Children from three years up want a robot that moves by itself and that they can arm and pose. We need a battery-driven toy robot that walks, turns its upper body round and round, lights up and talks, and carries a shield and a dart gun. Either accessory must fit either hand. It is played with on smooth indoor floors, dropped, grabbed while moving and pulled by its limbs.

It sells in toy shops at 100,000 a year. The cells must be out of reach without a tool, and opening their cover must leave no loose fastener. Only a switch should be needed to start and stop it.

The maker is a plastics toy moulder. Its moulds can have two side slides at most. Its line assembles by hand with power screwdrivers and does no measuring or adjusting.

| Target or limit | Value |
|---|---|
| Height | 220 mm |
| Mass with cells and accessories | at most 450 g |
| Supply | 4.5 V from AA cells (IEC LR6, 14.5 x 50.5 mm at most) |
| Power while running | at most 2.6 W |
| Play on one set of cells | 3 h |
| Walking speed | at least 40 mm/s |
| One full turn of the upper body | at most 3 s, any number of turns |
| Stands on a slope, arms down | 5 degrees |
| Same, both accessories held out | 3 degrees |
| Accessory held at any arm angle | 18 g |
| Pull on any limb (toy abuse test) | 70 N |
| Dart energy | at most 0.08 J |
| Dart size | must not fit a cylinder 31.7 mm across and 57.1 mm deep |
| Factory cost without cells | at most 5 euros |

The designer's answer:

**What the robot has to carry**

At the mass limit the feet carry 0.45 x 9.81 = 4.4 N. An 18 g accessory less than 100 mm from the shoulder asks for 0.018 N m, and a 20 g arm adds about 0.007. The hardest case is the 70 N pull on a leg.

**Walking without balancing**

1. *Both feet stay on the floor.* A walker that lifts its feet must bring its weight over one boot at each step. With boots 67 mm between centres that is a 33.5 mm sway, or soles that overlap. I let each boot roll forward and lock when it pushes back. This needs no sway, but it does need a flat floor.

2. *Each leg is a parallelogram.* A bar and a level link, both 75 mm long, keep the sole flat. A crank pin of 1.3 mm throw works in the bar 8.3 mm from the hip and swings the boot 75 x sin 8.9° = 11.6 mm each way. That gives 4 x 11.6 = 46 mm a turn, less about 5 of lost motion. The thigh is a cover hinged at the knee. The bar is an I-beam, 7.5 by 9.4 mm.

3. *The wheels lock by shifting.* Each 12 mm ribbed wheel has an axle that floats 1.3 mm in its slots. Pushing back moves the ribs on to an edge of the sole. This takes no separate ratchet part, which serves the cost. The wheels stand 43.5 mm apart in each foot, which sets the slope the robot stands on.

**One motor for two motions**

4. *A differential at the waist.* Two motors would need a second gear train and a second driver, so the cost aim rules them out. One size 130 motor in the chest turns a vertical shaft. Run forward, a catch holds the chest to the front and the shaft drives the crank. Reversed, a second catch holds the crank and the upper body travels round the standing shaft.

5. *Five small gear stages.* For an assumed 7,000 rpm I need about 1.2 crank turns a second. Five 10:30 stages give 243:1, and a 30:12 crown drive steps back up to 97:1, so the crank turns at 72 rpm. Three stages would need 62-tooth wheels, 31 mm across on centres 18 mm apart. That makes 49 mm fore and aft, and the belly is 46 deep at the lowest gear. Three of the gears are the same piece.

6. *Torque.* An assumed 0.8 mN m x 243 x 0.9⁵ gives 0.11 N m at the waist shaft. The crown drive divides this by 2.5 and loses about a quarter, so the crank gets about 0.034 N m. At 1.3 mm that is 26 N, or 13 N for each leg, and 13 x 8.3/75 = 1.4 N at each foot. A foot that slides under half the weight drags with 0.3 x 2.2 = 0.7 N.

7. *A clutch for grabbed toys.* Six ridges with 30 degree flanks sit under a spring of about 22 N. They give 22 x tan 38.5° x 5.2 mm = 0.09 N m, and about 0.12 once the ridges have pressed the spring to 25 N and the lugs drag. A shoulder on the shaft sets the spring, so nobody adjusts it.

8. *Catches that yield.* Both are springy acetal blades. The chest's catch is square, because it must stop a body that swings back at 172 degrees a second. A hand can still force it, at an estimated 0.2 N m.

**A waist that never stops turning**

9. *All electrics turn with the upper body.* Cells in the legs would need sliding contacts. The waist bearing is a greased journal, 16 mm across, on the gearbox, with a collar that holds the body down. About 270 g on it drags with 2.7 N x 0.15 x 9 mm = 4 N mm.

10. *Three cells, staggered.* Three abreast stand 43.5 mm high, and the lowest would meet the gearbox. With the middle cell deeper they take 31. The hatch has two tongues and one captive M2.5 screw in a brass insert.

11. *Board and speaker go in the head,* since motor and cells fill the chest. The board is to flash three lamps and let a voice chip talk through the speaker; its chips aren't in the model yet. Ten leads pass down the neck through an opening 11 by 9 mm. The lamp leads run on through the hollow shoulders. Stops at −15 and 120 degrees, and at ±45 in the elbow, keep them from winding up. The five plugs are keyed.

**Hands, shield and dart**

12. *Friction joints.* O-rings in the shoulders should hold about 0.08 N m against the 0.025 needed. Both accessories have a 7 mm peg, and a silicone pad in each fist grips it.

13. *A long dart.* A short one would fit the test cylinder. This one is 101 mm long, so its tail runs through most of the barrel to a spring near the butt. The spring pushes with 4.3 down to 0.9 N over 5.9 mm: 0.015 J.

**What each piece is made of**

- *Shells, trims, links, gearbox and small fittings:* moulded ABS. At this volume steel moulds pay. Most shell walls are 1.5 mm with about 1 degree of draft. Shells are about half of the mass, so 2.5 mm walls would add some 140 g and break the limit.
- *Visor and forearms:* tinted PC, so that the lamps show through.
- *Gears, clutch dog, cranks, wheels, hip brackets, catches, plunger:* moulded acetal, which runs well on steel and ABS.
- *Dart:* moulded PP, light and tough.
- *Waist shaft:* cold headed steel, with head and shoulder formed from wire. *Crank shaft:* sawn from 2.5 mm hexagon bar, which carries torque without keys.
- *Contacts:* blanked from 0.5 mm steel and nickel plated. *Springs:* coiled wire. *Board:* FR4.
- *Bought:* motor, speaker, switch, lamps, plugs, O-rings, dowels, a capacitor, silicone and foam pads, the hatch's screw, washer, insert and ribbon, and 38 tapping screws, 32 of them alike.
- *Slides:* the gearbox tray needs two, for the groove over its collar. No mould needs more.

**Order of assembly**

1. Stack crown wheel, spring, clutch dog and tray on the waist shaft, then the gears on the shaft and a pin beside it. Screw the lid on and drop the motor in.
2. Build each leg in a nest from its inner boot half. Join the legs by the crank shaft.
3. Lay catches, legs and gearbox into the pelvis front, and screw the rear on.
4. Fit contacts and switch to the torso rear. Add the arms, then close the torso.
5. Fit speaker and board in the helmet rear. Close the helmet round the neck.
6. Fit cells and hatch, and test. The trims are cemented on earlier, as each shell is closed.

For service, three screws open the helmet, and then four the torso. The cemented thighs and upper arms do not open.

**Check against the brief**

| Target | Verdict |
|---|---|
| Height 220 mm | met, 220 over the crest |
| Mass 450 g | to be checked with the stronger legs; 415 g estimated without them |
| Supply 4.5 V | met, three AA cells of 1.5 V; the longest, 50.5 mm, has 54.1 between the contacts |
| Power 2.6 W | to be tested: motor 2.0, speaker 0.25, lamps 0.14, so 2.4 W before the chips |
| 3 h of play | to be tested; at 2.6 W it takes 1.7 Ah, and alkaline cells give only about 1.5 at 0.5 A without a break. If pauses in play don't make that up, the motor must draw less |
| 40 mm/s | to be tested; (46 − 5) x 1.2 = 49 |
| Turn in 3 s, endless | time to be tested, 360/172 = 2.1 s; nothing limits the turns |
| Slopes of 5 and 3 degrees | to be tested; estimates 6 and 4 |
| 18 g at any arm angle | missed with the shield when its arm swings back; otherwise to be tested |
| 70 N pull | missed at the legs: about 40 N fore and aft, 25 N sideways; arms to be tested |
| Dart energy | met, 0.015 J, or 0.019 if pushed fully back, of 0.08 allowed |
| Dart size | met, 101 mm long; the cylinder's diagonal is 65 |
| Cells behind a tool, no loose fastener | met, a 4.8 mm washer keeps the screw in the hatch's 2.7 mm hole |
| One switch starts and stops it | met, it cuts the whole supply |
| Either accessory in either hand | met, both fists take the 7 mm peg |
| Drops, and grabs while moving | to be tested; for grabs the clutch slips at about 0.12 N m |
| Two slides, no adjusting | met, two at most, in the tray's mould; the shaft's shoulder sets the clutch |
| 5 euros | not costed, which must be done before release, stronger legs included; one motor, repeated gears and one main screw serve it |

Weak spots, all still open:
- The crank pin limits the leg. A 40 N pull at the ankle puts 40 x 75/8.3 = 360 N on it, about 60 MPa at its root, close to what acetal bears. A thicker pin would thin the wall between its slot and the hip's bore, which is only 0.8 mm. A leg that breaks can leave a child with sharp or small pieces, so crank, leg bar and hip bracket, with their seats, must be made strong enough and hold the 70 N pull in a test before the robot goes on sale. To be worked out are their material, the thickness of crank pin and hip post, and the bracket's hold in the pelvis: at 70 N the pin bears 70 x 75/8.3 = 630 N. This will add cost, and mass, for which 450 − 415 = 35 g are left. The model doesn't have this change yet: it still shows the weak parts and seats.
- If the grease goes, the clutch slips only at about 0.21 N m. The output gear's teeth, at an estimated 27 MPa when it slips at 0.12, then bear 27 x 0.21/0.12 = 47 MPa. Whether acetal stands that at every grab is to be worked out; if it doesn't, the teeth must be wider than their 4 mm.
- Shield and gun can meet the legs when the arms swing back. The shield must come out first, and the gun arm must be turned at the elbow. Turned outward on its peg, the shield may just pass the knee, which must be checked on a sample. If it doesn't, will the buyer take a shield that can't follow the arm all the way back?

design.py (build123d, millimetres) builds the pieces and their assembly, and ends with product, the parts list, where each made piece names the folder of its shop programs. Part 1 of 4:

FILE: design.py
"""Walking toy robot, 22 cm, with shield and dart gun. z is up, the robot faces -y, and its left is +x."""
import functools
import math
from bisect import bisect
from itertools import accumulate

from build123d import *


# ---- Shells, screws and fits
FRONT, REAR = -1, 1  # the two halves of a shell, by their side of the parting
INNER, OUTER = -1, 1
WALL, DRAFT, BOSS_DRAFT, CONE = 1.5, 1.0, 0.7, 1.5
SHUT_DRAFT, GATE_ROOM = 3, 0.6  # the lean of windows at which the mould's halves slide shut, and the room for a gate's stub
CORNER_R, ROOT_R = 0.7, 0.4  # inside corners between walls, and at the roots of ribs, bosses and journals
CEMENT_GAP = 0.06
SCREW_D, SCREW_LENGTH, SHORT_SCREW, PILOT_D, CLEAR_D = 2.2, 6.5, 5, 1.7, 2.4
WELL_D = 4.8
WELL_BOSS_D, PILOT_BOSS_D, PILOT_DEPTH, SEAT, SPIGOT_D, SPIGOT = 7.0, 4.4, 5.6, 2.6, 3.8, 1.0
PEG_D, PEG_HOLE_D = 2.4, 2.5
SHAFT_D, RUNNING_D, PRESS_D = 2.0, 2.1, 1.92
RING_CORD, RING_ROOM = 1.5, 1.2  # friction rings, squeezed by a fifth to a quarter

# ---- Head. Rows of a skin: (station, from, to, front depth, rear depth if it differs)
HEAD = [(163.6, -13, 13, 24, 13), (165, -17.3, 17.3, 30.5, 17), (169, -21, 21, 33.3, 21.5), (176, -23.8, 23.8, 34.7, 25.5), (184, -26.2, 26.2, 34, 27.5),
        (192, -27.3, 27.3, 32.3, 28), (199, -26.6, 26.6, 30.3, 27), (205, -24.6, 24.6, 27, 24.3), (210, -20.4, 20.4, 22.3, 20), (213.5, -14.8, 14.8, 16, 14.5),
        (215.5, -8.5, 8.5, 9.5, 8.5), (216, -4, 4, 4.5, 4)]
CREST = [(-8.6, 184, 217.5, 32.5, 27.5), (-6, 182, 219.6, 35.2, 30.2), (0, 182, 220, 35.6, 30.6), (6, 182, 219.6, 35.2, 30.2), (8.6, 184, 217.5, 32.5, 27.5)]
DOME_RISE, RIDGE_RISE = 0.8, 1.7
BROW = {FRONT: [(0, 191.2), (6, 191.2), (7, 192.6), (11, 192.6), (12, 191.6), (35, 191.6), (35, 225), (0, 225)],
        REAR: [(0, 184.6), (4.5, 184.6), (6, 186.4), (15.5, 188.8), (23, 187.8), (35, 187.8), (35, 225), (0, 225)]}
RIDGE = {FRONT: [(0, 193.4), (12.3, 193.4), (13.6, 204), (15.8, 214), (15.8, 224), (0, 224)], REAR: [(0, 195.5), (6.5, 195.5), (13, 199.5), (15.8, 214), (15.8, 224), (0, 224)]}
VISOR_WINDOW = [(0, 176), (8, 176.4), (15, 177.7), (20.8, 179.6), (22.2, 190.4), (11.5, 190.8), (10.6, 192.1), (7.4, 192.1), (6.4, 190.6), (0, 190.6)]
CHIN_LIP = [(0, 174.5), (8.1, 174.9), (15.3, 176), (21.6, 177.7), (20.4, 180), (0, 180)]
VISOR, VISOR_END = [(0, 174), (14, 175.3), (27, 179.4), (27, 192.8), (0, 192.8)], 12
EAR = [(20, 192.4), (28.6, 192.4), (33.5, 190), (32.7, 175), (24.2, 167.2), (16.6, 170)]
EAR_NOSE = {FRONT: [(22.8, 191.6), (24.8, 191.6), (25.4, 190), (24.8, 175), (23.8, 168.2), (21, 169.4)],
            REAR: [(22.6, 191), (27, 191), (30.5, 188.6), (30, 176), (24, 169), (20.2, 169.8)]}
EAR_ROOM = [(15, 190.4), (28.2, 190.4), (31.8, 188.6), (31.1, 175.8), (23.9, 169.3), (20, 170.8), (15, 174)]
EAR_POCKET = [([(24.1, 190), (28, 190), (30.6, 188), (30, 176), (24, 170.4), (22.3, 171.5)], -12),
              ([(24.3, 189.6), (25.6, 189.6), (27, 187.8), (26.4, 176.2), (23.9, 171), (22.8, 171.8)], -17)]
EAR_DEPTH = {FRONT: (13.5, 20.4), REAR: (9, 12.5)}
ANTENNA = [(188, 26.6, 32.5, 8.6), (220, 25.3, 30.2, 4.4)]  # height, inner face, outer face, half depth
ANTENNA_ENDS = [(28.4, 192.7), (34, 189.9), (34, 213.4), (27, 218.8), (24, 217.4), (24, 208.2), (25.9, 205.2), (27.2, 201.6), (28, 197.6)]
ANTENNA_ROOT = [(28.9, 193), (28.9, 189.9), (27.6, 189.9), (27.6, 187.6), (31.6, 187.6), (31.6, 189), (31, 189.3), (31, 193)]
ANTENNA_ROOT_DEPTH = 4.5
HEAD_SCREWS, HEAD_TIES = [(0, 213.2), (-27, 177.8), (27, 177.8)], [90, 210, -30]
SOUND_D, SOUND_HOLES = 2.0, [(2.7, 195.8), (2.4, 192), (2, 187.8), (7.6, 192.8), (9.8, 186.2), (5.1, 179.6), (5.1, 174.9), (0, 180.4), (0, 176.5)]
NAPE_GROOVES = [((8.2, 183.2), (18, 180.7)), ((8.2, 178.8), (16, 176.6)), ((8.2, 174), (14.2, 172.1))]
SPEAKER_D, SPEAKER_Z, SPEAKER_Y, SPEAKER_DEPTH = 27, 185.3, 19, 7
CLAMP_SCREWS, CLAMP_SIZE = [(0, SPEAKER_Z + 16.2), (-14, SPEAKER_Z - 8.1), (14, SPEAKER_Z - 8.1)], (6.4, 1.6)
SPEAKER_PAD, CLAMP_Y = (12, 1.5), SPEAKER_Y - SPEAKER_DEPTH - 1  # the clamp squeezes a foam pad by a third
BOARD_SIZE, BOARD_Y, BOARD_Z, BOARD_SCREW_X, BOARD_SCREW_Z = (41, 25, 1.6), 3, 187, 14.4, 5.8

# ---- Torso
WAIST_Z, SHOULDER_Z = 107, 151.5
CHEST = [(0, 132.5, 160.6, 33.2, 22), (5, 133, 160.8, 33.2, 22), (11, 136, 161.3, 32.8, 22), (17, 133, 162.6, 32.8, 21.6), (23, 131.6, 164.2, 31.6, 21),
         (31, 133.2, 165.6, 26.6, 19), (37, 136, 164.6, 18.6, 15.5), (39.5, 138.5, 162.6, 13.5, 12), (40.3, 141, 160.6, 10, 9.5)]
RIBCAGE = [(116, -26.6, 26.6, 28.5, 22), (121, -30, 30, 30.8, 24), (125, -32.8, 32.8, 31.8, 24.5), (134, -35.2, 35.2, 31.6, 25), (145, -35, 35, 28.5, 20)]
RIBCAGE_HEM = {FRONT: [(0, 128.6), (9, 128), (15, 124.8), (25.6, 118.4), (40, 118.4), (40, 150), (0, 150)],
               REAR: [(0, 123.4), (20, 123.4), (25.6, 118.4), (40, 118.4), (40, 150), (0, 150)]}
BELLY = [(107.3, -21.3, 21.3, 22, 22.4), (110, -22.3, 22.3, 23.2, 22.8), (117, -25.2, 25.2, 25.8, 23.4), (128, -27.5, 27.5, 28.8, 23.4), (136, -27.5, 27.5, 28.5, 20)]
LUMBAR = [(112.6, -13, 13, 1, 20), (116, -19, 19, 1, 26), (120, -23, 23, 1, 29), (128, -25, 25, 1, 30)]
NAVEL_Z, NAVEL_RADII = 133.5, (13.8, 10.6, 9.2)
BELLY_LINES = [((8, 110.8), (8, 116.4)), ((8, 116.4), (16.6, 122.4))]
RIB_VENT = [(14.6, 135), (17, 135), (17.2, 130.8), (18, 126.4), (15.6, 128), (14.6, 131)]
STUD, STUD_D, STUD_DEPTH = (32.6, 126), 4.6, {FRONT: 13.5, REAR: 9}
CHEST_V = [(0, 138.4), (7, 138.4), (10.2, 150.4), (35.6, 158.8), (35.6, 160.5), (31.6, 161.3), (12.8, 157.8), (8, 153.9), (5.6, 144.6), (0, 144.6)]
BADGE = [(0, 146.3), (3.5, 146.3), (5.2, 152.5), (3.6, 155.3), (0, 155.3)]
BADGE_FRAME, COLLAR_CREASE = (1.2, 0.8), ((11.6, 159), (14.4, 161.2))  # the frame's width and rise
TRIM_RISE = 1.3  # the trims stand proud by their wall
V_PEGS, BADGE_PEGS = [(-20, 156.6, 25), (20, 156.6, 25), (0, 141.5, 29.5)], [(0, 150.8, 29)]  # x, z, depth of the tip
PACK, PACK_Y = [(0, 122.6), (30.4, 122.6), (31.2, 123.6), (31.2, 158), (29.6, 159.7), (0, 159.7)], 32
NECK_D, NECK_TOP = 28.4, 163.4
NECK_POST, NECK_POST_DEPTH = [(0, 155), (11.4, 155), (10.4, 165.2), (8.2, 169.6), (0, 169.6)], {FRONT: 7, REAR: 26}
NECK_FLANGE, NECK_FLANGE_DEPTH, NECK_WAY = (12.4, 165.3, 166.8), {FRONT: 6, REAR: 4}, (5.5, 4.5)
NECK_STOP_X, NECK_STOP_GAP = 13, 0.15  # outer faces of the helmet's two ribs behind the flange, and their play to it
SWITCH_Y, SWITCH_Z, SWITCH_WINDOW = NECK_POST_DEPTH[REAR] - WALL, 164.6, (7.2, 4.4)
SWITCH_BODY, SWITCH_KNOB, SWITCH_TRAVEL, SWITCH_PINS = (12.7, 6.4, 6.6), 3.9, 2.2, (4.7, 4)  # SS12D10; pitch and length of its pins
SWITCH_STAY = (5.5, 7.5, 3.2)  # inner and outer face and height of the tongues that stand behind it
TORSO_SCREWS, TORSO_TIES = [(-31.5, 161.6), (31.5, 161.6), (-20.6, 117), (20.6, 117)], [90, 90, 200, -20]
# The bay takes three AA cells (IEC LR6, 14.5 x 50.5 at most), the middle one deeper.
BAY_Z, BAY_HALF_LENGTH, CELL_LENGTH = 141.4, 27.6, 50.3
CELL_Y, DEEP_CELL_Y, CELL_SPREAD, SPRING_SPREAD = 23.15, 11.2, 8.3, 10.1
BAY_LEDGE, BAY_FLOOR = 15.8, 3.85
BAY = [(BAY_FLOOR, 0), (BAY_FLOOR, 3.1), (8, 7.35), (BAY_LEDGE, 7.55), (BAY_LEDGE, 15.6), (34, 15.9), (34, 0)]
CONTACT_SHEET, CONTACT_CORNER, CONTACT_TAIL, END_TAIL_Z = 0.5, 0.3, 3.4, 12.2
RIBBON = (8, 0.1)
HATCH, HATCH_SCREW_Z, HATCH_TAB, HATCH_PULL = (58, 33.4), 117.4, 7.6, (11, 120.2, 124.4, 1.6)  # the nail pull's width, lower and upper edge, and depth
HATCH_SCREW, HATCH_INSERT, HATCH_RETAINER = (2.5, 8, 1.8, 5), (3.5, 4), (1.78, 4.8, 0.5)  # M2.5 x 8, and its waist's diameter and length
TONGUE_X, TONGUE = 18, (6, 1.4, 1.2)
HATCH_PANEL = [(0, -4.5), (7.6, -4.5), (14.6, 8.6), (26.6, 8.6), (26.6, -14.4), (0, -14.4)]
HATCH_RIBS, HATCH_VENT = [(15.5, 4), (14, 0.8), (12.3, -2.4), (10.6, -5.6), (0, -8.8), (0, -12)], (-25.4, -7.6)

# ---- Arms, drawn hanging
SHOULDER_PAD = [(40.8, -10.5, 10.5, 9), (41.6, -13.5, 14.5, 11.5), (43.5, -15.5, 16.8, 13.5), (49, -14.5, 18.8, 15.3), (54, -11.5, 16.5, 15.5), (58, -7.5, 10.5, 14)]
FIN_LAND = [(47.6, 27), (50.4, 17), (54.6, 7.5), (53, -1), (53.6, -18)]
FIN = [(-9.6, -12, 12, 7.5), (-6, -16.3, 16.3, 14.5), (0.5, -17.4, 17.4, 17), (8.5, -16.4, 16.4, 12.3), (18, -10, 10, 6.6), (23, -5.6, 5.6, 3.6), (25, -2.6, 2.6, 2.2)]
FIN_X, FIN_ARCH = 47, [(0, -12), (8.4, -12), (7.6, -7), (4.6, -4.6), (0, -4)]
SHOULDER_PANEL = [(50.4, 0.4), (48.4, 3), (47.4, 9.6), (49.4, 13.8), (57, 13.8), (57, 0.4)]
FIN_PEG_Z = 11.5
ELBOW_LUG = (1.5, 10.6)  # half width and reach of the collar's stop lug
ELBOW, ARM_SPLAY, ELBOW_BEND, TUBE_D, TUBE_LENGTH = (57.6, -19), 18, 27, 14, 15
SHOULDER_SCREW = (49, 6.3)
JOURNAL_D, JOURNAL_BORE, JOURNAL_RING, JOURNAL_X, ARM_FLANGE_D = 10.2, 4.6, 8, (32.8, 36, 37.3, 39.3), 13.4
LUG_R, LUG_STOP = 9.2, {FRONT: 5.4, REAR: 0}  # the journal's stop lug, and the heights over its axis of the ribs that it meets
SHOULDER_RANGE, ELBOW_RANGE = (-15, 120), (-45, 45)
SLEEVE, COLLAR_D, COLLAR, COLLAR_NECK_D = 6.2, 17.4, 1.6, 12
FOREARM = [(-57.4, 3, 9, 4), (-55.5, 0.5, 11.2, 7.5), (-51.5, -3, 13.4, 11.5), (-43.5, -10, 16.2, 15), (-33.5, -15.4, 17.8, 16.8), (-25.5, -15.2, 17.6, 16.4),
           (-16.5, -14, 16, 14.8), (-8.5, -12.2, 13.6, 12.3), (-3.5, -10, 11.4, 10.3)]
FOREARM_PLATE = [(7.4, -4.1), (22, -4.1), (22, -41.5), (14, -39.5), (10.2, -29.5), (9.2, -15.5)]
SPUR, SPUR_SIDE = [(8.6, -3), (8.6, 1.2), (10.4, 1.2), (12.8, -3), (15, -9), (12, -9)], [(8.8, -4.4), (8.8, -2.5), (9.5, -2.5), (10.4, -4), (11.6, -8), (10.6, -8)]
FOREARM_CUFF = [(-18, -30), (-9, -34), (2, -42.5), (16, -49.5), (16, -53), (0.5, -45.5), (-10.5, -37), (-18, -33)]
FOREARM_SCOOP, SCOOP_D, FOREARM_GILLS = (-26, -20), 28, [-15.5, -19.5, -23.5]
FIST = [(-13.5, -34.5), (-6, -31.5), (6, -45.5), (7.3, -53.5), (5, -59.6), (0.5, -63.6), (-8, -64), (-15.8, -58.5), (-14.3, -54.1), (-12, -44.5)]
THUMB = [(-7, -30.5), (-16.6, -33.9), (-20.3, -41), (-21.3, -47.5), (-16.6, -49.7), (-5, -46.5)]
FIST_DEPTH, THUMB_DEPTH, KNUCKLES = 11, 7.5, [(-2, -57.5), (-15.6, -40.1)]
# The fists take the 7 mm pegs of shield and gun.
GRIP, GRIP_D, GRIP_GAP, GRIP_MOUTH = (-10.5, -50), 7, 4.6, (-12, -4.6)
GRIP_PAD = (3, 8, 0.5)  # rubber cord that presses on the peg: diameter, length, squeeze
FOREARM_SCREWS = [(3, -22.5), (-1, -49.5)]
LAMP_X, LAMP_Z = 3, -32.5

# ---- Pelvis and drive inside
PELVIS = [(79.6, -7, 7, 7), (81.2, -14.6, 14.6, 11), (83.6, -19.4, 19.4, 13.4, 14), (88, -20.4, 20.4, 15.6, 17), (100, -20.4, 20.4, 17.8, 19), (WAIST_Z, -20.4, 20.4, 19.4, 20)]
PELVIS_X = 20.4
PELVIS_PLATE, PLATE_FACE, PLATE_Y = [(0, 80.2), (5.5, 80.2), (14.7, 102.3), (0, 102.3)], [(0, 81.4), (3, 81.4), (3.4, 97), (0, 97)], (18.2, 22)
PLATE_PEGS = [(0, 93), (0, 86.8)]
PELVIS_BOLTS = [(13.8, 94.4, 16.6), (11.6, 88.4, 15.8)]
SEAT_PAD = [(0, 78.4), (5.6, 78.4), (6, 86), (9.4, 91), (9.4, 95.5), (7, 98.2), (0, 98.2)]
PELVIS_SCREWS, PELVIS_TIES = [(-15, 100.6), (15, 100.6), (0, 82.2)], [180, 0, -90]
MODULE, PINION_TEETH, WHEEL_TEETH, SHIFT, BACKLASH = 0.5, 10, 30, 0.25, 0.08
GEAR_CENTRES, GEAR_Z, GEAR_STEP, GEAR_FACE = MODULE * (PINION_TEETH + WHEEL_TEETH) / 2, 111.7, 2.5, 1.8
OUTPUT_Z, OUTPUT_FACE = 109.6, 4
TRAY_FLOOR = OUTPUT_Z - 0.1
CROWN_MODULE, CROWN_TEETH, CRANK_TEETH, CRANK_SHIFT = 0.7, 30, 12, 0.3
CROWN_R, CROWN_Z, PINION_X = 12.8, (93.2, 94.6), (9.8, 13)  # the crown's rim, its root plane and back; the ends of the crank's pinion
CROWN_TOOTH = [(10.3, 3.75), (11.2, 3.7), (12.5, 3.9)]  # radius, and the height of the tip over the crank's axis
MOTOR_Z, MOTOR_SIZE, MOTOR_EDGE, MOTOR_CUP = 127.6, (20, 15, 25), 0.8, 9.4  # size 130 can and the radius at its ends; the depth of its seat
GEARBOX_WALL, GEARBOX_RIM, GEAR_ROOM_R, GEAR_ROOM_CORNER, GEARBOX_SCREWS = 1.4, 116.8, 8.15, 0.5, [(-11.9, 0), (11.9, 0)]
GEARBOX_LUG, CRADLE_X = (16.6, 6, 2), (14.9, 16.1)  # reach, width, thickness; the faces of the torso's ribs that hold it
LAY_PIN = (107.9, 16)  # its foot and length
WAIST_D, WAIST_COLLAR, WAIST_SHELF, HUB_D = 16, (18.8, 102.4, 103.7), (96.2, 97.7), 12.4  # the collar's diameter, underside and top
WAIST_SHANK_D, WAIST_HEAD, WAIST_SHAFT_TOP, MESH_LIFT = 3, (5, 1), 127, 1.5
CLUTCH_Z, DOG_THICK, DOG_ROOM, DOG_LUG = 107.4, 1.8, 1.2, (3.9, 2.6, 6.6)  # the lugs' inner radius, width and length
CLUTCH_RIDGES, CLUTCH_RIDGE, CLUTCH_SPRING = 6, (4.3, 0.6, 30), (7, 0.9, 95.4)  # inner radius, height, slope; the spring's diameter, wire and seat
CRANK_Z, CRANK_THROW, CRANK_AF, CRANK_HUB_D, CRANK_PIN = 88, 1.3, 2.5, 6, (5, 3.8)  # the pin's diameter and length
RATCHET_R, RATCHET_LIFT, WAIST_LIFT, WAIST_PAWL_Z = 2.5, 0.5, 0.7, 100.5
PAWL, PAWL_FOOT, PAWL_NOSE = (9.7, 5, 1.5), (2.6, 3.6), (1.8, 1)  # the blade's length, width and thickness; the foot's thickness and depth; the nose's height and tip
PAWL_FLANK, WAIST_FLANK, PAWL_PRELOAD = 60, 90 - DRAFT, 0.15  # the crank's catch is sloped, the waist's square but for its draft

# ---- Legs. The boot's origin is on the floor under the ankle disc, the thigh's on the knee.
HIP, LEVEL_HIP, LINK_LENGTH = (3.5, 95.5), (-5.5, 96), 75
BAR_X, LEVEL_X, HIP_POST_D, LEVEL_POST = (24, 31.5), (31.7, 34.7), 6.6, (5.6, 3.6, 36.2)  # the faces of bar and link; the link post's shank, journal and end
BAR_DEPTH, BAR_FLANGE, BAR_WEB, LINK_WIDTH = 9.4, 2.6, 1.6, 6
BRACKET_X, BRACKET_BOSS = (14.6, 17.2), (8.2, 22.2)  # the faces of its plate; diameter and end of the crank's bearing
BRACKET_PLATE, BRACKET_GATE_Z = [(0, 83.5), (6.5, 83.8), (11.5, 91), (11.5, 96.6), (0, 96.8)], 94
BRACKET_PAD = [(0, 83.6), (3.4, 84.4), (8, 91.5), (8, 98), (6, 99.8), (0, 100.2), (-7, 99.7), (-8.8, 98), (-8.8, 91.5), (-3.4, 84.4)]
BRACKET_RELIEF = [(13, 97.1), (16.8, 97.1), (18.8, 99.1), (18.8, 103), (13, 103)]  # clears the pelvis screws' bosses
HIP_SCREW_FLANGE, KNEE_SCREW_FLANGE, HIP_HUB_D, LINK_EYE_D = 8, 6, 9.4, 6.6
THIGH_SLOT_Y, THIGH_HUB = -6.8, (0.9, 35.3)  # where the link's post runs in the thigh, and where the bar's hub lies in it at full stride
BOOT_X, BOOT_Y, THIGH_X, KNEE, ANKLE_Z = 33.5, -3, 30, (-1.5, 66.2), 21
THIGH = [(8.6, -15, 9, 11.6, 12), (10, -17.6, 10.6, 13.6, 14.2), (12.4, -18, 11.3, 13.6, 14.4), (17.6, -17.1, 11.9, 9.3, 13), (30, -14, 12, 9.1, 9), (36, -10.6, 10.6, 8.8, 7.2),
         (39.6, -6.6, 7.6, 7.4, 5.6), (41.4, -2.6, 3.6, 4, 3)]
THIGH_WINDOW, THIGH_WINDOW_X = [(-10.3, 16.8), (8, 16.8), (8, 19.6), (16, 19.6), (16, 44), (-16, 44), (-16, 31.5), (-10.3, 29.6)], 4.6
THIGH_LOUVRES = [15 + 4.5 * k for k in range(5)]
KNEE_BLOCK, KNEE_GAP, KNEE_D, KNEE_WIDTH, KNEE_WELL_D = [(-12.6, 11), (-12.6, 1), (-4.8, -5.8), (6.6, 3), (7.6, 11)], 11.5, 16.4, 17.7, 8.6
TRUNNION_D, TRUNNION, ANKLE_PIN, AXLE = 4.6, 15.4, (3, 16), 20
SOLE = [(1.5, -37.5, 22.8, 22.4), (4, -41, 26.6, 25.4), (9.5, -45.2, 28.9, 26), (14.5, -45, 28.7, 25.7), (20, -44.4, 28.3, 25.3)]
FOOT = [(4, -38.5, 23, 21), (9.5, -43.4, 27.3, 24.3), (14.5, -43.8, 27.5, 24.5), (17, -43, 26.6, 23.9), (21, -39, 22.5, 22), (24.5, -31, 18, 19), (27, -22, 10, 14), (28.5, -15, 0, 8)]
SHIN = [(13, -17, 23.4, 22.4), (22, -17.4, 24.8, 23.5), (33, -17.4, 23.5, 23.2), (45, -17.4, 20, 21.4), (54, -17, 16.5, 19.6), (60, -16.6, 13.5, 16.4), (65, -16, 9, 12.4)]
SHIN_PLATE = [(-25, 23), (-14, 23), (-11.8, 33), (-11.4, 56), (-9.5, 64.2), (-25, 64.2)]
CALF_BAND = [(-13, 44), (-13, 35), (6, 42.5), (19, 35), (30, 34), (30, 42.5), (16.5, 43.5), (5, 51.5)]
SHIN_MOUTH = [(-16, 80), (-16, 63), (-10.5, 57), (8.5, 57), (12, 60.5), (18, 60.5), (18, 80)]
CALF_PLATE, CALF_HEM = [(7, 58), (10.4, 55), (14.6, 50.6), (24, 50.2), (24, 62), (7, 62)], [(12.6, 24.4), (30, 23.4), (30, 25.8), (12.6, 26)]
KNEE_CAP, GUARD_Y = [(0, 58.6), (6, 58.7), (10, 61.8), (8.4, 66), (7.4, 71.6), (0, 71.6)], (19.2, 20.1, 21.8)  # the depths of the cap, and of the guard's edge and face
GUARD = [(0, 38.1), (2.4, 38.2), (4, 54), (9, 62), (3.8, 66.7), (0, 66.8)]
GUARD_FACE, GUARD_NICK = [(0, 38.8), (1.2, 38.9), (1.8, 54), (3, 61.6), (2.2, 65.5), (0, 65.6)], (53.7, 54.7)
GUARD_ROOM = [(0, 40.5), (1.2, 40.6), (2.6, 54.4), (6.2, 61.2), (3.4, 64), (0, 64.2)]
INSTEP, INSTEP_TAB = [(-29.5, 22.5), (-28.5, 26.4), (-19, 30), (-16, 30), (-16, 25.6)], [(0, -25.8), (2.8, -25.7), (4.8, -20), (0, -19.9)]
ANKLE_FACE, DISC_D, DISC_HEIGHT = 25.2, 20, 2.8
DISC_PEGS, THIGH_PEGS = 5, [(-14.6, 13.4)]
SOLE_WELT = [(-52, 14.6), (-32, 14.5), (-19.5, 12.6), (-15.5, 17.8), (-8.5, 11), (0, 9), (8.5, 11), (14, 17.8), (20, 15.6), (32, 14.5), (32, -2), (-52, -2)]
SOLE_GROOVES = [*(((y, 9.4), (y - 2.6, 4.2)) for y in (-14.5, -18, -21.5)), ((17, 7.4), (31, 7.4))]
BOOT_SCREWS, BOOT_TIES = [(-36.4, 10.9), (19.6, 20)], [180, 0]
# The soles clear the floor by 1.5. On its wheels the robot stands on a slope of 6 degrees at any point of stride and turn;
# with shield and gun both held out level and the chest turned to the rear, on 4.
WHEEL_D, WHEEL_WIDTH, WHEEL_RIBS, WHEEL_Y, WHEEL_FLOAT = 12, 8, 24, (-26.5, 17), 1.3

# ---- Gun: y runs from the butt to the muzzle. Shield: z runs down from its top, and it faces -y.
BARREL = [(0, 5.8), (1.2, 7), (4, 7), (4.3, 6.6), (4.9, 6.6), (5.2, 7), (13.9, 7), (13.9, 5.5), (60.1, 5.5), (60.1, 9), (74, 9), (74.4, 9.5), (81.5, 9.5), (85, 7.7), (101.5, 7.7),
          (102.8, 5.8), (105, 5.6)]
BARREL_BORE = [(1.5, 5.2), (6, 5.2), (12.4, 5.2), (12.4, 4), (61.6, 4), (61.6, 7.5), (81, 7.5), (84.4, 6.1), (100.6, 6.1), (102.4, 4)]
BARREL_RIB = [(60.4, 7), (60.4, 11.4), (63, 12.2), (64.4, 12.2), (65, 11.4), (65.6, 12.2), (67.4, 12.2), (68, 11.4), (68.6, 12.2), (72, 12.2), (75, 10.6), (77, 7)]
BARREL_CHEEK, CHEEK_D = [(51, -4.3), (52.4, 0), (56.4, 4.9), (62, 4.9), (62, -4.9), (53, -4.9)], 16.4  # where the barrel shows through the receiver
RECEIVER_PANELS = [([(14.6, -2), (14.6, -4.6), (27.5, -4.6), (30.5, -7.4), (48.6, -7.4), (48.6, -2)], 8.2), ([(29, -9.4), (30.5, -11), (50, -11), (51, -9.4)], 6.4)]  # outline, face
RECEIVER = [(14, 7.6), (19, 10.5), (22, 15.2), (32, 15.2), (37, 11.6), (51, 11.8), (53, 13), (60, 12.8), (60, -11), (57.5, -13), (40, -12.6), (37, -14), (24, -14),
            (19.5, -9.5), (14, -8)]
RECEIVER_SECTION = [(0, -17), (4.4, -17), (5.2, -9), (8.4, -4.6), (8.6, 0), (8.4, 4.6), (5, 9.6), (3.8, 18), (0, 18)]
GUN_SCREWS, BUTT_SCREW = [(55.6, 9.1), (55.6, -9.1)], (8.6, 0)
GUN_PEG, GUN_BUTTON = (32.5, -14, -38.5), (40.2, -1.4, 13, 7.4, 9.6)  # y, top, end; y, z, length, width, x of its seat
DART_GUIDES, PLUNGER_ROOM, PLUNGER = (39, 50, 61, 72, 83, 94), (13.4, 24.5), (7.7, 6.1, 4.4, 1.2)  # the plunger's diameter, bore, length and floor
BUTTON_PEGS, DART_SPRING_Y, TRIGGER_SEAT, TRIGGER_FOOT = (-3, 3), 12.8, -6.6, -8.6
GUN_SEAT, TRIGGER_Y, TRIGGER_TRAVEL, DART_D, DART_NECK_D, DART_TAIL, DART_TIP = 3.3, 27, 1.3, 4.4, 2.6, 18.6, 120
SHIELD = [(-113, -2.8, 2.8, 2.4), (-111, -6.6, 6.6, 3.8), (-104, -13.6, 13.6, 5.6), (-90, -22.6, 22.6, 7.6), (-73, -27.6, 27.6, 9), (-59, -29.8, 29.8, 9.6),
          (-46, -30.6, 30.6, 9.8), (-33, -30, 30, 9.4), (-23, -27.4, 27.4, 8.6), (-13, -21.4, 21.4, 7.2), (-6, -13, 13, 5.2), (-2.4, -7, 7, 3.4)]
SHIELD_RIM = 0.94  # the width of the lower rim, as a share of the face's
SHIELD_PLATE = [(0, -105.5), (6, -101), (13, -92.5), (19.2, -79), (22.4, -66.5), (34, -56), (34, 2), (0, 2)]
SHIELD_FIELD = [(0, -75), (17.5, -55), (18, -34), (14, -29.5), (12.5, -19), (3.5, -11), (0, -11)]
SHIELD_GEM, SHIELD_BOSS = [(0, -65.5), (9.2, -53), (8.8, -24), (0, -14)], [(0, -12), (2.4, -12), (4.6, -5), (7.4, -3.4), (6.4, 0), (0, 0)]
SHIELD_NOTCH, NOTCH_DEPTH, SHIELD_BOLT = [(14.4, -4), (15.2, -10.6), (17, -10.6), (17.4, -4)], 6, (10, -79.5, 6.5)
SHIELD_GRIP_Z, SHIELD_REACH, TONGUE_DEPTH, GRIP_SEAT, GRIP_BEAM = -40, 13, 8.7, 1.2, (9.8, 6.4)

# ---- The pose as drawn
LEFT_SHOULDER, RIGHT_SHOULDER, LEFT_ELBOW, RIGHT_ELBOW, GUN_TURN, SHIELD_TURN = 56, -1, 3, 2, 14, 24


# ---- Modelling helpers. An outline (u, w) lies square to its axis: (y, z) for "x", (x, z) for "y", (x, y) for "z".
def spot(axis, u, w, h):
    return Vector({"x": (h, u, w), "y": (u, h, w), "z": (u, w, h)}[axis])


def both(half):
    """A symmetric outline from its half, which starts and ends on the centre line."""
    pointed = [abs(a[1] - b[1]) > 1e-6 for a, b in ((half[0], half[1]), (half[-1], half[-2]))]
    return half[:1] * pointed[0] + half[1:-1] + half[-1:] * pointed[1] + flipped(half[-2:0:-1])


def flipped(outline, hand=-1):
    return [(hand * u, w) for u, w in outline]


def rectangle(u0, u1, w0, w1):
    return [(u0, w0), (u1, w0), (u1, w1), (u0, w1)]


def strip(a, b, width):
    """The outline of a straight rib or groove from a to b."""
    n = Vector(a[1] - b[1], b[0] - a[0]).normalized() * (width / 2)
    return [(a[0] + n.X, a[1] + n.Y), (b[0] + n.X, b[1] + n.Y), (b[0] - n.X, b[1] - n.Y), (a[0] - n.X, a[1] - n.Y)]


def inset(outline, by):
    """The outline with each side moved in."""
    corners = [Vector(*p) for p in outline]
    turn = math.copysign(1, sum(a.cross(b).Z for a, b in zip(corners, corners[1:] + corners[:1])))
    normals = [Vector(0, 0, turn).cross(b - a).normalized() for a, b in zip(corners, corners[1:] + corners[:1])]
    moved = [p + (m + n) * (by / (1 + m.dot(n))) for p, m, n in zip(corners, normals[-1:] + normals, normals)]
    return [(p.X, p.Y) for p in moved]


def facets(axis, *levels):
    """A faceted block through (outline, height) levels."""
    return Solid.make_loft([Wire.make_polygon([spot(axis, u, w, h) for u, w in outline]) for outline, h in levels], ruled=True)


def prism(axis, outline, root, tip, draft=0.0):
    """An extrusion that has the outline at its tip and widens by the draft toward its root."""
    if draft:
        return facets(axis, (inset(outline, -abs(tip - root) * math.tan(math.radians(draft))), root), (outline, tip))
    return Solid.extrude(Face(Wire.make_polygon([spot(axis, u, w, root) for u, w in outline])), spot(axis, 0, 0, tip - root))


def lens(axis, outline, depth, draft=BOSS_DRAFT):
    """An extrusion to both sides of the parting, with draft from it."""
    ends = inset(outline, depth * math.tan(math.radians(draft)))
    return facets(axis, (ends, -depth), (outline, 0), (ends, depth))


def pin(axis, at, d, root, tip, draft=0.0):
    """A round boss or core pin of diameter d at its tip."""
    length = abs(tip - root)
    plane = Plane(spot(axis, *at, root), x_dir=spot(axis, 1, 0, 0), z_dir=spot(axis, 0, 0, tip - root))
    return Solid.make_cone(d / 2 + length * math.tan(math.radians(draft)), d / 2, length, plane) if draft else Solid.make_cylinder(d / 2, length, plane)


def turned(axis, at, profile, draft=0.0):
    """A body of revolution from (height, radius) points. With draft its shoulders are slightly conical, for a parting along the axis."""
    points = [(profile[0][0], 0)] * bool(profile[0][1]) + list(profile) + [(profile[-1][0], 0)] * bool(profile[-1][1])
    slope = math.copysign(math.tan(math.radians(draft)), profile[-1][0] - profile[0][0])
    points = [(h + slope * (max(r - a[1], 0) * (a[0] == h) - max(r - b[1], 0) * (b[0] == h)), r) for a, (h, r), b in zip(points[:1] + points, points, points[1:] + points[-1:])]
    section = Face(Wire.make_polygon([spot(axis, at[0], at[1] + r, h) for h, r in points]))
    return Solid.revolve(section, 360, Axis(spot(axis, *at, 0), spot(axis, 0, 0, 1)))


def slot(axis, a, b, width, root, tip):
    """A round-ended bar or slot from a to b, of that width at its tip, with draft."""
    ahead = (Vector(*b) - Vector(*a)).normalized()

    def outline(radius, h):
        p, q, r, s = (spot(axis, *corner, h) for corner in strip(a, b, 2 * radius))
        nose, tail = (spot(axis, end[0] + k * ahead.X, end[1] + k * ahead.Y, h) for end, k in ((b, radius), (a, -radius)))
        return Wire([Edge.make_line(p, q), Edge.make_three_point_arc(q, nose, r), Edge.make_line(r, s), Edge.make_three_point_arc(s, tail, p)])
    return Solid.make_loft([outline(width / 2 + abs(tip - root) * math.tan(math.radians(BOSS_DRAFT)), root), outline(width / 2, tip)], ruled=True)


def half_space(axis, side, reach=300):
    return prism(axis, rectangle(-reach, reach, -reach, reach), 0, side * reach)


def common(a, b):
    return Compound(a.intersect(b).solids())


def eased(body, radius, where):
    """The body with those edges rounded whose middle passes the test."""
    return body.solid().fillet(radius, [edge for edge in body.edges() if where(edge @ 0.5)])


def eased_room(room, where=lambda p: True, radius=CORNER_R):
    """The room in a shell half with its corners rounded. Its edges in the parting, at y = 0, stay sharp."""
    return eased(room, radius, lambda p: abs(p.Y) > 0.05 and where(p))


def ribbed(room, *ribs):
    """What these ribs and bosses leave of a room, with their roots rounded."""
    cells = Compound(room.cut(*ribs).solids())
    roots = [edge @ 0.5 for edge in new_edges(room, *ribs, combined=cells)]
    return Compound([eased_room(cell, lambda p: any((p - root).length < 0.01 for root in roots), ROOT_R) for cell in cells.solids()])


def along(table, keys, key):
    """The row of a table at a key, between its neighbours."""
    i = min(max(bisect(keys, key), 1), len(keys) - 1)
    t = min(max((key - keys[i - 1]) / (keys[i] - keys[i - 1]), 0), 1)
    return [a + t * (b - a) for a, b in zip(table[i - 1], table[i])]


def chords(rows):
    return [math.hypot(b[0] - a[0], max(abs(v - u) for u, v in zip(a[1:], b[1:]))) for a, b in zip(rows, rows[1:])]


def faired(rows):
    """Many rows on smooth curves that pass through the given ones and never overshoot them."""
    steps = chords(rows)
    rates = [[(v - u) / h for u, v in zip(a, b)] for a, b, h in zip(rows, rows[1:], steps)]
    slopes = [rates[0], *([2 * p * q / (p + q) if p * q > 0 else 0 for p, q in zip(a, b)] for a, b in zip(rates, rates[1:])), rates[-1]]
    return [[(1 + 2 * t) * (1 - t) ** 2 * a + t * (1 - t) ** 2 * h * p + t * t * (3 - 2 * t) * b + t * t * (t - 1) * h * q
             for a, b, p, q in zip(rows[k], rows[k + 1], slopes[k], slopes[k + 1])]
            for k, h in enumerate(steps) for t in (i / 16 for i in range(16))] + [list(rows[-1])]


def offset_rows(rows, grow):
    """The rows moved out (or in) square to their slope."""
    rates = [[(v - u) / (b[0] - a[0]) for u, v in zip(a, b)] for a, b in zip(rows[:1] + rows, rows[1:] + rows[-1:])]
    start, end, columns = rows[0][0] - grow, rows[-1][0] + grow, []
    for i, way in ((1, -1), (2, 1), (3, 1)):
        columns.append(sorted((r[0] - grow * way * k[i] / math.hypot(1, k[i]), r[i] + grow * way / math.hypot(1, k[i])) for r, k in zip(rows, rates)))
    start, end = max(start, *(c[0][0] for c in columns)), min(end, *(c[-1][0] for c in columns))
    keys = [[s for s, _ in c] for c in columns]
    moved = [[s, *(along(c, k, s)[1] for c, k in zip(columns, keys))] for s in (start + (end - start) * i / 200 for i in range(201))]
    return [r for r in moved if r[2] - r[1] > 2 and r[3] > 0.8]


def arch(order, station, a0, a1, depth, n, peak=0.5, tilt=0.0):
    """Half a section, from a0 to a1 and depth high; n: 2 an ellipse, 3 full, 5 nearly square. It leaves the parting with draft."""
    def point(a, d, s):
        return Vector(*((a, d, s)[order.index(c)] for c in "xyz"))
    k, lean = 8 * 2 ** (-1 / n) - 4, abs(depth) * math.tan(math.radians(1.5 * DRAFT))
    rise, fall = k / peak, k / (1 - peak)
    points = [point(a0, 0, station), point(a0 + peak * (a1 - a0), depth, station + tilt * abs(depth)), point(a1, 0, station)]
    tangents = [point(lean, depth, tilt * abs(depth)) * rise, point(k * (a1 - a0 - 2 * lean), 0, 0), point(lean, -depth, -tilt * abs(depth)) * fall]
    return Edge.make_spline(points, tangents, parameters=[0, peak, 1], scale=False)


def skin(rows, order, side, n, grow=0.0, peak=0.5):
    """One half of a sculpted body, lofted through its rows. order names the axes: across, depth (the mould's pull), station. grow: a relief outside it, or the room inside."""
    fine = faired([(*r[:3], r[-1 if side > 0 else 3]) for r in rows])
    fine = offset_rows(fine, grow) if grow else fine
    run = [0, *accumulate(chords(fine))]
    count, slope = min(max(round(run[-1] / 3), 12), 30), math.tan(math.radians(DRAFT))
    sections = [along(fine, run, run[-1] * i / count) for i in range(count + 1)]
    middle, half = (fine[0][0] + fine[-1][0]) / 2, (fine[-1][0] - fine[0][0]) / 2
    hull = Shell.make_loft([Wire([arch(order, s, a0, a1, side * d, n, peak, slope * (middle - s) / half)]) for s, a0, a1, d in sections]).face()
    edges = hull.edges().sort_by(lambda e: abs(tuple(e @ 0.5)["xyz".index(order[1])]))
    ends = [Edge.make_line(e @ 0, e @ 1) for e in edges[2:]]
    solid = Solid(Shell([hull, Face(Wire([*edges[:2], *ends])), *(Face(Wire([e, line])) for e, line in zip(edges[2:], ends))]))
    return solid.fix()


def boss(axis, at, d, side, tie=None):
    """A boss from the wall to the parting; tie is the direction in which a rib joins it to the side wall."""
    body = pin(axis, at, d, side * 45, -side * 2, BOSS_DRAFT)
    if tie is None:
        return body
    end = (at[0] + 9 * math.cos(math.radians(tie)), at[1] + 9 * math.sin(math.radians(tie)))
    return body.fuse(prism(axis, strip(at, end, 0.8 * d), side * 44, -side, BOSS_DRAFT))


def screw_bosses(axis, places, side, head_side, ties=None):
    """The bosses of a shell half: a wide one round each screw well, or a slim one for a pilot hole."""
    return [boss(axis, at, WELL_BOSS_D if side == head_side else PILOT_BOSS_D, side, tie) for at, tie in zip(places, ties or [None] * len(places))]


def screw_wells(axis, places, side):
    """Well, clearance hole and the seat for the other half's spigot."""
    profile = [(-1, SPIGOT_D / 2 + 0.1), (SPIGOT, SPIGOT_D / 2 + 0.1), (SPIGOT, CLEAR_D / 2), (SEAT, CLEAR_D / 2), (SEAT, WELL_D / 2 - 0.1), (45, WELL_D / 2 + 0.36)]
    return [turned(axis, at, [(side * h, r) for h, r in profile]) for at in places]


def screw_spigots(axis, places, side):
    profile = [(0.5, SPIGOT_D / 2), (0.3 - SPIGOT, SPIGOT_D / 2), (-SPIGOT, SPIGOT_D / 2 - 0.3)]
    return [turned(axis, at, [(side * h, r) for h, r in profile]) for at in places]


def pilot(axis, at, mouth, side, depth=PILOT_DEPTH):
    """The hole in which a screw cuts its thread."""
    return pin(axis, at, PILOT_D, mouth - side * 1.2, mouth + side * depth, BOSS_DRAFT)


def finish_screws(axis, places, side, head_side):
    """Adds the wells or the spigots to the shell half that is being built."""
    if side == head_side:
        add(screw_wells(axis, places, side), mode=Mode.SUBTRACT)
    else:
        add(screw_spigots(axis, places, side))
        add([pilot(axis, at, 0, side) for at in places], mode=Mode.SUBTRACT)


def pair(places):
    """Places on both sides of the centre line."""
    return [(hand * u, *rest) for u, *rest in places for hand in ((1, -1) if u else (1,))]


def mirrored(part):
    with BuildPart() as other:
        add(part.mirror(Plane.YZ))
    return other.part


# ---- Head
@functools.cache
def head_skin(side, grow=0.0):
    return skin(HEAD, "xyz", side, 2.3, grow)


def crest_skin(side, grow=0.0):
    return skin(CREST, "zyx", side, 2.8 if side == FRONT else 2.15, grow, peak=0.2)


def ear_pod(side, hand):
    shoulder, nose = EAR_DEPTH[side]
    return facets("y", *((flipped(outline, hand), side * y) for outline, y in ((EAR, 0), (inset(EAR, 0.3), shoulder), (EAR_NOSE[side], nose))))


def helmet_openings(side):
    """The notch for the neck post, the slots for the antennas, and in front the visor's window."""
    post = prism("y", inset(both(NECK_POST), -0.2), 0, side * (NECK_POST_DEPTH[side] + 0.2), SHUT_DRAFT)
    slots = [prism("y", flipped(inset(ANTENNA_ROOT, -0.06), hand), 0, side * (ANTENNA_ROOT_DEPTH + 0.1), SHUT_DRAFT) for hand in (1, -1)]
    return [post, *slots] + [prism("y", both(VISOR_WINDOW), -2, -36, SHUT_DRAFT)] * (side == FRONT)

def helmet_half(side, inside):
    with BuildPart() as helmet:
        add(head_skin(side))
        brow = prism("y", both(BROW[side]), -side, side * 36, BOSS_DRAFT)
        add(common(head_skin(side, DOME_RISE), brow))
        add(common(head_skin(side, RIDGE_RISE), prism("y", both(RIDGE[side]), -side, side * 36, BOSS_DRAFT)))
        add(common(crest_skin(side), prism("y", inset(both(BROW[side]), 0.2), -side, side * 37, BOSS_DRAFT)))
        add([ear_pod(side, hand) for hand in (1, -1)])
        if side == FRONT:
            add(common(head_skin(side, DOME_RISE), prism("y", both(CHIN_LIP), -8, -36, BOSS_DRAFT)))
        crest_room = common(crest_skin(side, -WALL), prism("y", rectangle(-10, 10, 194.6 if side == FRONT else 204, 225), -side, side * 36, DRAFT))
        room = head_skin(side, -WALL).fuse(crest_room, *(prism("y", flipped(EAR_ROOM, hand), 0, side * (EAR_DEPTH[side][0] - 0.6), DRAFT) for hand in (1, -1)))
        if side == FRONT:
            room = room.fuse(*(facets("y", *((flipped(outline, hand), y) for outline, y in EAR_POCKET)) for hand in (1, -1)))
        add(room.cut(*screw_bosses("y", HEAD_SCREWS, side, REAR, HEAD_TIES), *inside), mode=Mode.SUBTRACT)
        add(helmet_openings(side), mode=Mode.SUBTRACT)
        finish_screws("y", HEAD_SCREWS, side, REAR)
    return helmet.part


def make_helmet_front():
    return helmet_half(FRONT, [])


def post(at, top, d=PILOT_BOSS_D):
    """A screw boss that stands on the rear wall and ends at y = top."""
    return pin("y", at, d, 45, top, DRAFT) - pilot("y", at, top, REAR)


def make_helmet_rear():
    centre = (0, SPEAKER_Z)
    seat = turned("y", centre, [(SPEAKER_Y - 2, SPEAKER_D / 2 + 1.3), (40, SPEAKER_D / 2 + 1.8)]) - turned("y", centre, [(10, SPEAKER_D / 2 + 0.3), (SPEAKER_Y, SPEAKER_D / 2 + 0.1), (SPEAKER_Y, SPEAKER_D / 2 - 0.9), (41, SPEAKER_D / 2 - 1.35)])
    posts = [post(at, CLAMP_Y) for at in CLAMP_SCREWS] + [post((x, BOARD_Z + BOARD_SCREW_Z), BOARD_Y) for x in (-BOARD_SCREW_X, BOARD_SCREW_X)]
    # The notch parts this block into two ribs, which keep the head from sliding forward off the neck.
    stops = prism("y", rectangle(-NECK_STOP_X, NECK_STOP_X, NECK_TOP, NECK_FLANGE[2]), SPEAKER_Y, NECK_FLANGE_DEPTH[REAR] + NECK_STOP_GAP, BOSS_DRAFT)
    with BuildPart() as helmet:
        add(helmet_half(REAR, [seat, *posts, stops]))
        add([pin("y", at, SOUND_D, SPEAKER_Y + 1, 32, BOSS_DRAFT) for at in pair(SOUND_HOLES)], mode=Mode.SUBTRACT)
        grooves = [prism("y", flipped(strip(*line, 1), hand), 5, 40) for line in NAPE_GROOVES for hand in (1, -1)]
        add(Compound(grooves).cut(head_skin(REAR, -0.45)), mode=Mode.SUBTRACT)
    return helmet.part


def make_visor():
    with BuildPart() as visor:
        add(common(head_skin(FRONT, -WALL - CEMENT_GAP), prism("y", both(VISOR), -VISOR_END, -40, BOSS_DRAFT)))
        add(head_skin(FRONT, -WALL - 1.3), mode=Mode.SUBTRACT)
    return visor.part


def make_antenna():
    def section(x0, x1, y):
        return [(x0 + 0.2, -y), (x1 - 1.6, -y), (x1 - 0.2, 1.6 - y), (x1, 0), (x1 - 0.2, y - 1.6), (x1 - 1.6, y), (x0 + 0.2, y), (x0, 0)]
    with BuildPart() as antenna:
        add(facets("z", *((section(*size), z) for z, *size in ANTENNA)))
        add(lens("y", ANTENNA_ENDS, 10), mode=Mode.INTERSECT)
        add(lens("y", ANTENNA_ROOT, ANTENNA_ROOT_DEPTH))
    return antenna.part


def make_speaker_clamp():
    width, thick = CLAMP_SIZE
    ends = [(x, z - SPEAKER_Z) for x, z in CLAMP_SCREWS]
    with BuildPart() as clamp:
        with BuildSketch(Plane.XZ):
            Circle(width)
            for end in ends:
                SlotCenterPoint((end[0] / 2, end[1] / 2), end, width)
            with Locations(*ends):
                Circle(CLEAR_D / 2, mode=Mode.SUBTRACT)
        extrude(amount=thick)
    return clamp.part


# ---- Torso
@functools.cache
def chest_skin(side, grow=0.0):
    return skin([(-x, *rest) for x, *rest in CHEST[:0:-1]] + CHEST, "zyx", side, 3.2, grow, peak=0.38)


@functools.cache
def belly_skin(side, grow=0.0):
    return skin(BELLY, "xyz", side, 2.7, grow)


def hatch_tab(grow, root, tip):
    """The two bodies of the hatch's tab, grown by so much: the nail pull, and below it the lug for the screw."""
    width, low, high, _ = HATCH_PULL
    return [slot("y", (0, HATCH_SCREW_Z), (0, low + 1), HATCH_TAB + 2 * grow, root, tip),
            prism("y", rectangle(-width / 2 - grow, width / 2 + grow, low - 1 - grow, high + 1.5), root, tip, BOSS_DRAFT)]


def torso_bodies(side, wall=0.0):
    """Chest, rib cage, belly and neck, and behind them the battery box; with wall, the room inside."""
    hem = prism("y", inset(both(RIBCAGE_HEM[side]), wall), -side, side * 34, DRAFT)
    neck = common(turned("z", (0, 0), [(155.4 + wall, 0), (156 + wall, NECK_D / 2 - wall), (NECK_TOP - wall - 0.2, NECK_D / 2 - wall), (NECK_TOP - wall + 0.6, 0)]),
                  half_space("y", side))
    bodies = [chest_skin(side, -wall), common(skin(RIBCAGE, "xyz", side, 3.0, -wall), hem), belly_skin(side, -wall), neck]
    if side == REAR:
        bodies += [skin(LUMBAR, "xyz", side, 3.5, -wall)] + [prism("y", both(PACK), 0, PACK_Y, BOSS_DRAFT), *hatch_tab(1.5, 18, PACK_Y)] * (not wall)
    return bodies + [prism("y", inset(both(NECK_POST), wall), 0, side * (NECK_POST_DEPTH[side] - wall), BOSS_DRAFT)]


def lug_face(side, r):
    """The y at which the flat of a shoulder stop crosses a radius about the shoulder axis."""
    return side * math.sqrt(r * r - LUG_STOP[side] ** 2)


def torso_openings(side):
    radius, mouth = JOURNAL_D / 2 + 0.1, JOURNAL_X[1] + 0.2  # the mouth's chamfer clears the radius at the arm's flange
    bores = [turned("x", (0, SHOULDER_Z), [(hand * x, r) for x, r in ((mouth - 0.3, radius + 0.6), (mouth + 0.3, radius), (43, radius))]) for hand in (1, -1)]
    half = GEAR_ROOM_R + GEARBOX_WALL  # the gearbox's tray stands in the floor
    waist = pin("z", (0, 0), 2 * half + 0.1, 104, 111) if side == FRONT else pin("z", (0, GEAR_CENTRES), 2 * half + 0.1, 104, 111).fuse(
        prism("y", rectangle(-half - 0.15, half + 0.15, 104.5, 110.4), -1, GEAR_CENTRES, SHUT_DRAFT))
    return [*bores, waist, prism("y", rectangle(-NECK_WAY[0], NECK_WAY[0], 166, 172), 0, side * NECK_WAY[1], SHUT_DRAFT)]


def torso_room(side, cradles, keepers):
    """The room inside, with its corners rounded. The switch lies close under the top of the neck post's back wall, and leaves no room for a radius there."""
    chest, ribcage, belly, neck, *lumbar, neck_post = torso_bodies(side, WALL)
    rooms = [ribbed(chest, *keepers) if keepers else chest, eased_room(ribcage, lambda p: p.Z < NAVEL_Z),
             eased_room(belly.cut(*cradles), lambda p: p.Z < WAIST_Z + 2 * WALL or p.Z < GEARBOX_RIM and abs(p.Y) > 2 * GEARBOX_LUG[1], ROOT_R),
             eased_room(neck, lambda p: abs(p.Y) > NECK_D / 3 and p.Z > NECK_TOP - 2 * WALL), *(eased_room(room, lambda p: p.Z < GEARBOX_RIM) for room in lumbar),
             eased_room(neck_post, lambda p: p.Z > NECK_FLANGE[2] and abs(p.X) > SWITCH_BODY[0] / 2 and abs(p.Y) < NECK_POST_DEPTH[side] / 2)]
    return functools.reduce(lambda a, b: a.fuse(b), rooms)


def torso_half(side, inside, keepers=()):
    stop = SHOULDER_Z + LUG_STOP[side]
    ribs, cradles = [], []
    for hand in (1, -1):
        ribs.append(prism("y", flipped(rectangle(JOURNAL_X[1] + 0.2, 45, SHOULDER_Z - 7, SHOULDER_Z + 7), hand), side * 30, -side, BOSS_DRAFT))  # shoulder bearing
        ribs.append(prism("y", flipped(rectangle(JOURNAL_X[0] + 0.2, 45, stop, stop + (3.4 if side == FRONT else 2.2)), hand), side * 30, lug_face(side, ARM_FLANGE_D / 2 + 0.3),
                          BOSS_DRAFT))  # its stop
        cradle = prism("y", flipped(rectangle(*CRADLE_X, WAIST_Z - 1, GEARBOX_RIM + 3.4), hand), side * 30, -side, BOSS_DRAFT)
        if side == REAR:  # tied to the screw's well beside it
            x, z = TORSO_SCREWS[-1]
            cradle = cradle.fuse(prism("y", flipped(rectangle(CRADLE_X[0] + 0.5, x, z - 2.6, z + 2.6), hand), 29, -0.5, BOSS_DRAFT))
        cradles.append(cradle - prism("y", rectangle(-20, 20, GEARBOX_RIM - GEARBOX_LUG[2] - 0.05, GEARBOX_RIM + 0.05), -side * 2, side * (GEARBOX_LUG[1] / 2 + 0.05), DRAFT))
    with BuildPart() as torso:
        for body in torso_bodies(side):
            add(body)
        add(prism("y", rectangle(-NECK_FLANGE[0], NECK_FLANGE[0], *NECK_FLANGE[1:]), 0, side * NECK_FLANGE_DEPTH[side], BOSS_DRAFT))
        add([turned("y", at, [(0, STUD_D / 2 + 0.15), (side * (STUD_DEPTH[side] - 1.6), STUD_D / 2), (side * (STUD_DEPTH[side] - 1), 1.3), (side * STUD_DEPTH[side], 1.1)])
             for at in pair([STUD])])
        add(torso_room(side, cradles, keepers).cut(*screw_bosses("y", TORSO_SCREWS, side, REAR, TORSO_TIES), *ribs, *cradles, *inside), mode=Mode.SUBTRACT)
        add(torso_openings(side), mode=Mode.SUBTRACT)
        finish_screws("y", TORSO_SCREWS, side, REAR)
    return torso.part


def make_torso_front():
    side, top = MOTOR_SIZE[0] / 2 + 0.15, MOTOR_Z + MOTOR_SIZE[2] + 0.2
    keeper = [(5.6, top), (side, top), (side, top - 5), (side + 1.2, top - 5), (side + 1.2, top + 1.2), (5.6, top + 1.2)]  # holds the motor down in its cup
    inner, outer, height = SWITCH_STAY
    with BuildPart() as torso:
        add(torso_half(FRONT, [], [prism("y", flipped(keeper, hand), -34, -GEAR_CENTRES + 4, BOSS_DRAFT) for hand in (1, -1)]))
        add([prism("y", flipped(rectangle(inner, outer, SWITCH_Z - height + 0.9, SWITCH_Z + 0.9), hand), 0.5 - NECK_POST_DEPTH[FRONT], SWITCH_Y - SWITCH_BODY[1] - 0.05, BOSS_DRAFT)
             for hand in (1, -1)])
        frame = prism("y", inset(both(BADGE), -BADGE_FRAME[0]), -20, -36, BOSS_DRAFT) - prism("y", inset(both(BADGE), -0.2), -36, -20, BOSS_DRAFT)
        add(common(chest_skin(FRONT, BADGE_FRAME[1]), frame).cut(chest_skin(FRONT, -0.45)))
        add(Compound([prism("y", flipped(strip(*COLLAR_CREASE, 1), hand), -40, -14, BOSS_DRAFT) for hand in (1, -1)]).cut(chest_skin(FRONT, -0.45)), mode=Mode.SUBTRACT)
        outer, inner, dome = (pin("y", (0, NAVEL_Z), 2 * r, -10, -40) for r in NAVEL_RADII)
        navel = Compound([outer - inner, dome]).cut(prism("y", inset(both(RIBCAGE_HEM[FRONT]), 0.5), 0, -45))
        add(common(belly_skin(FRONT, 0.8), navel).cut(belly_skin(FRONT, -0.45)))
        lines = [prism("y", flipped(strip(*BELLY_LINES[0], 1.4), hand), -10, -40).fuse(prism("y", flipped(strip(*BELLY_LINES[1], 1.3), hand), -11, -39)) for hand in (1, -1)]
        add(Compound(lines).cut(belly_skin(FRONT, -0.45)), mode=Mode.SUBTRACT)
        vents = [prism("y", flipped([(x, z - 1.6) if z > 134 else (x, z) for x, z in RIB_VENT], hand), -10, -40) for hand in (1, -1)]
        add(Compound(vents).cut(skin(RIBCAGE, "xyz", FRONT, 3.0, -0.45)), mode=Mode.SUBTRACT)
        add([pin("y", (x, z), PEG_HOLE_D, -20, -34, BOSS_DRAFT) for x, z, _ in V_PEGS + BADGE_PEGS], mode=Mode.SUBTRACT)
    return torso.part


def trough(section, half_length, radius):
    """An extrusion across the robot, with the corners of its section rounded as far back as the bay's ledge."""
    return eased(prism("x", section, -half_length, half_length), radius, lambda p: abs(p.X) < 0.01 and p.Y < BAY_LEDGE + 1)


def battery_bay(wall=0.0):
    section = [(y, BAY_Z + z) for z, y in both([(z, y) for y, z in BAY])]
    ends = prism("y", rectangle(-BAY_HALF_LENGTH - wall, BAY_HALF_LENGTH + wall, 100, 180), 40, BAY_FLOOR - 2, BOSS_DRAFT)
    return common(trough(inset(section, -wall), 45, CORNER_R), ends)


def contact_slots():
    """The tails of the four contacts pass through these: x side, height and the floor's y."""
    places = [(1, 0, BAY_FLOOR), (-1, 0, BAY_FLOOR), (1, -END_TAIL_Z, BAY_LEDGE), (-1, END_TAIL_Z, BAY_LEDGE)]
    half = CONTACT_TAIL / 2 - 0.04
    return [prism("y", flipped(rectangle(BAY_HALF_LENGTH - CONTACT_SHEET - 0.05, BAY_HALF_LENGTH - 0.05, BAY_Z + z - half, BAY_Z + z + half), hand), floor - 2, floor)
            for hand, z, floor in places]


def switch_window(reach=28):
    return prism("y", rectangle(-SWITCH_WINDOW[0] / 2, SWITCH_WINDOW[0] / 2, SWITCH_Z - SWITCH_WINDOW[1] / 2, SWITCH_Z + SWITCH_WINDOW[1] / 2), 22, reach)


def tongue_slots(top=161):
    return [prism("z", rectangle(x - TONGUE[0] / 2 - 0.2, x + TONGUE[0] / 2 + 0.2, PACK_Y - WALL - TONGUE[1] - 0.2, PACK_Y - WALL), 156, top) for x in (-TONGUE_X, TONGUE_X)]


def hatch_pull_back():
    width, low, high, _ = HATCH_PULL
    return rectangle(-width / 2, width / 2, low - 0.2, high + 0.9)
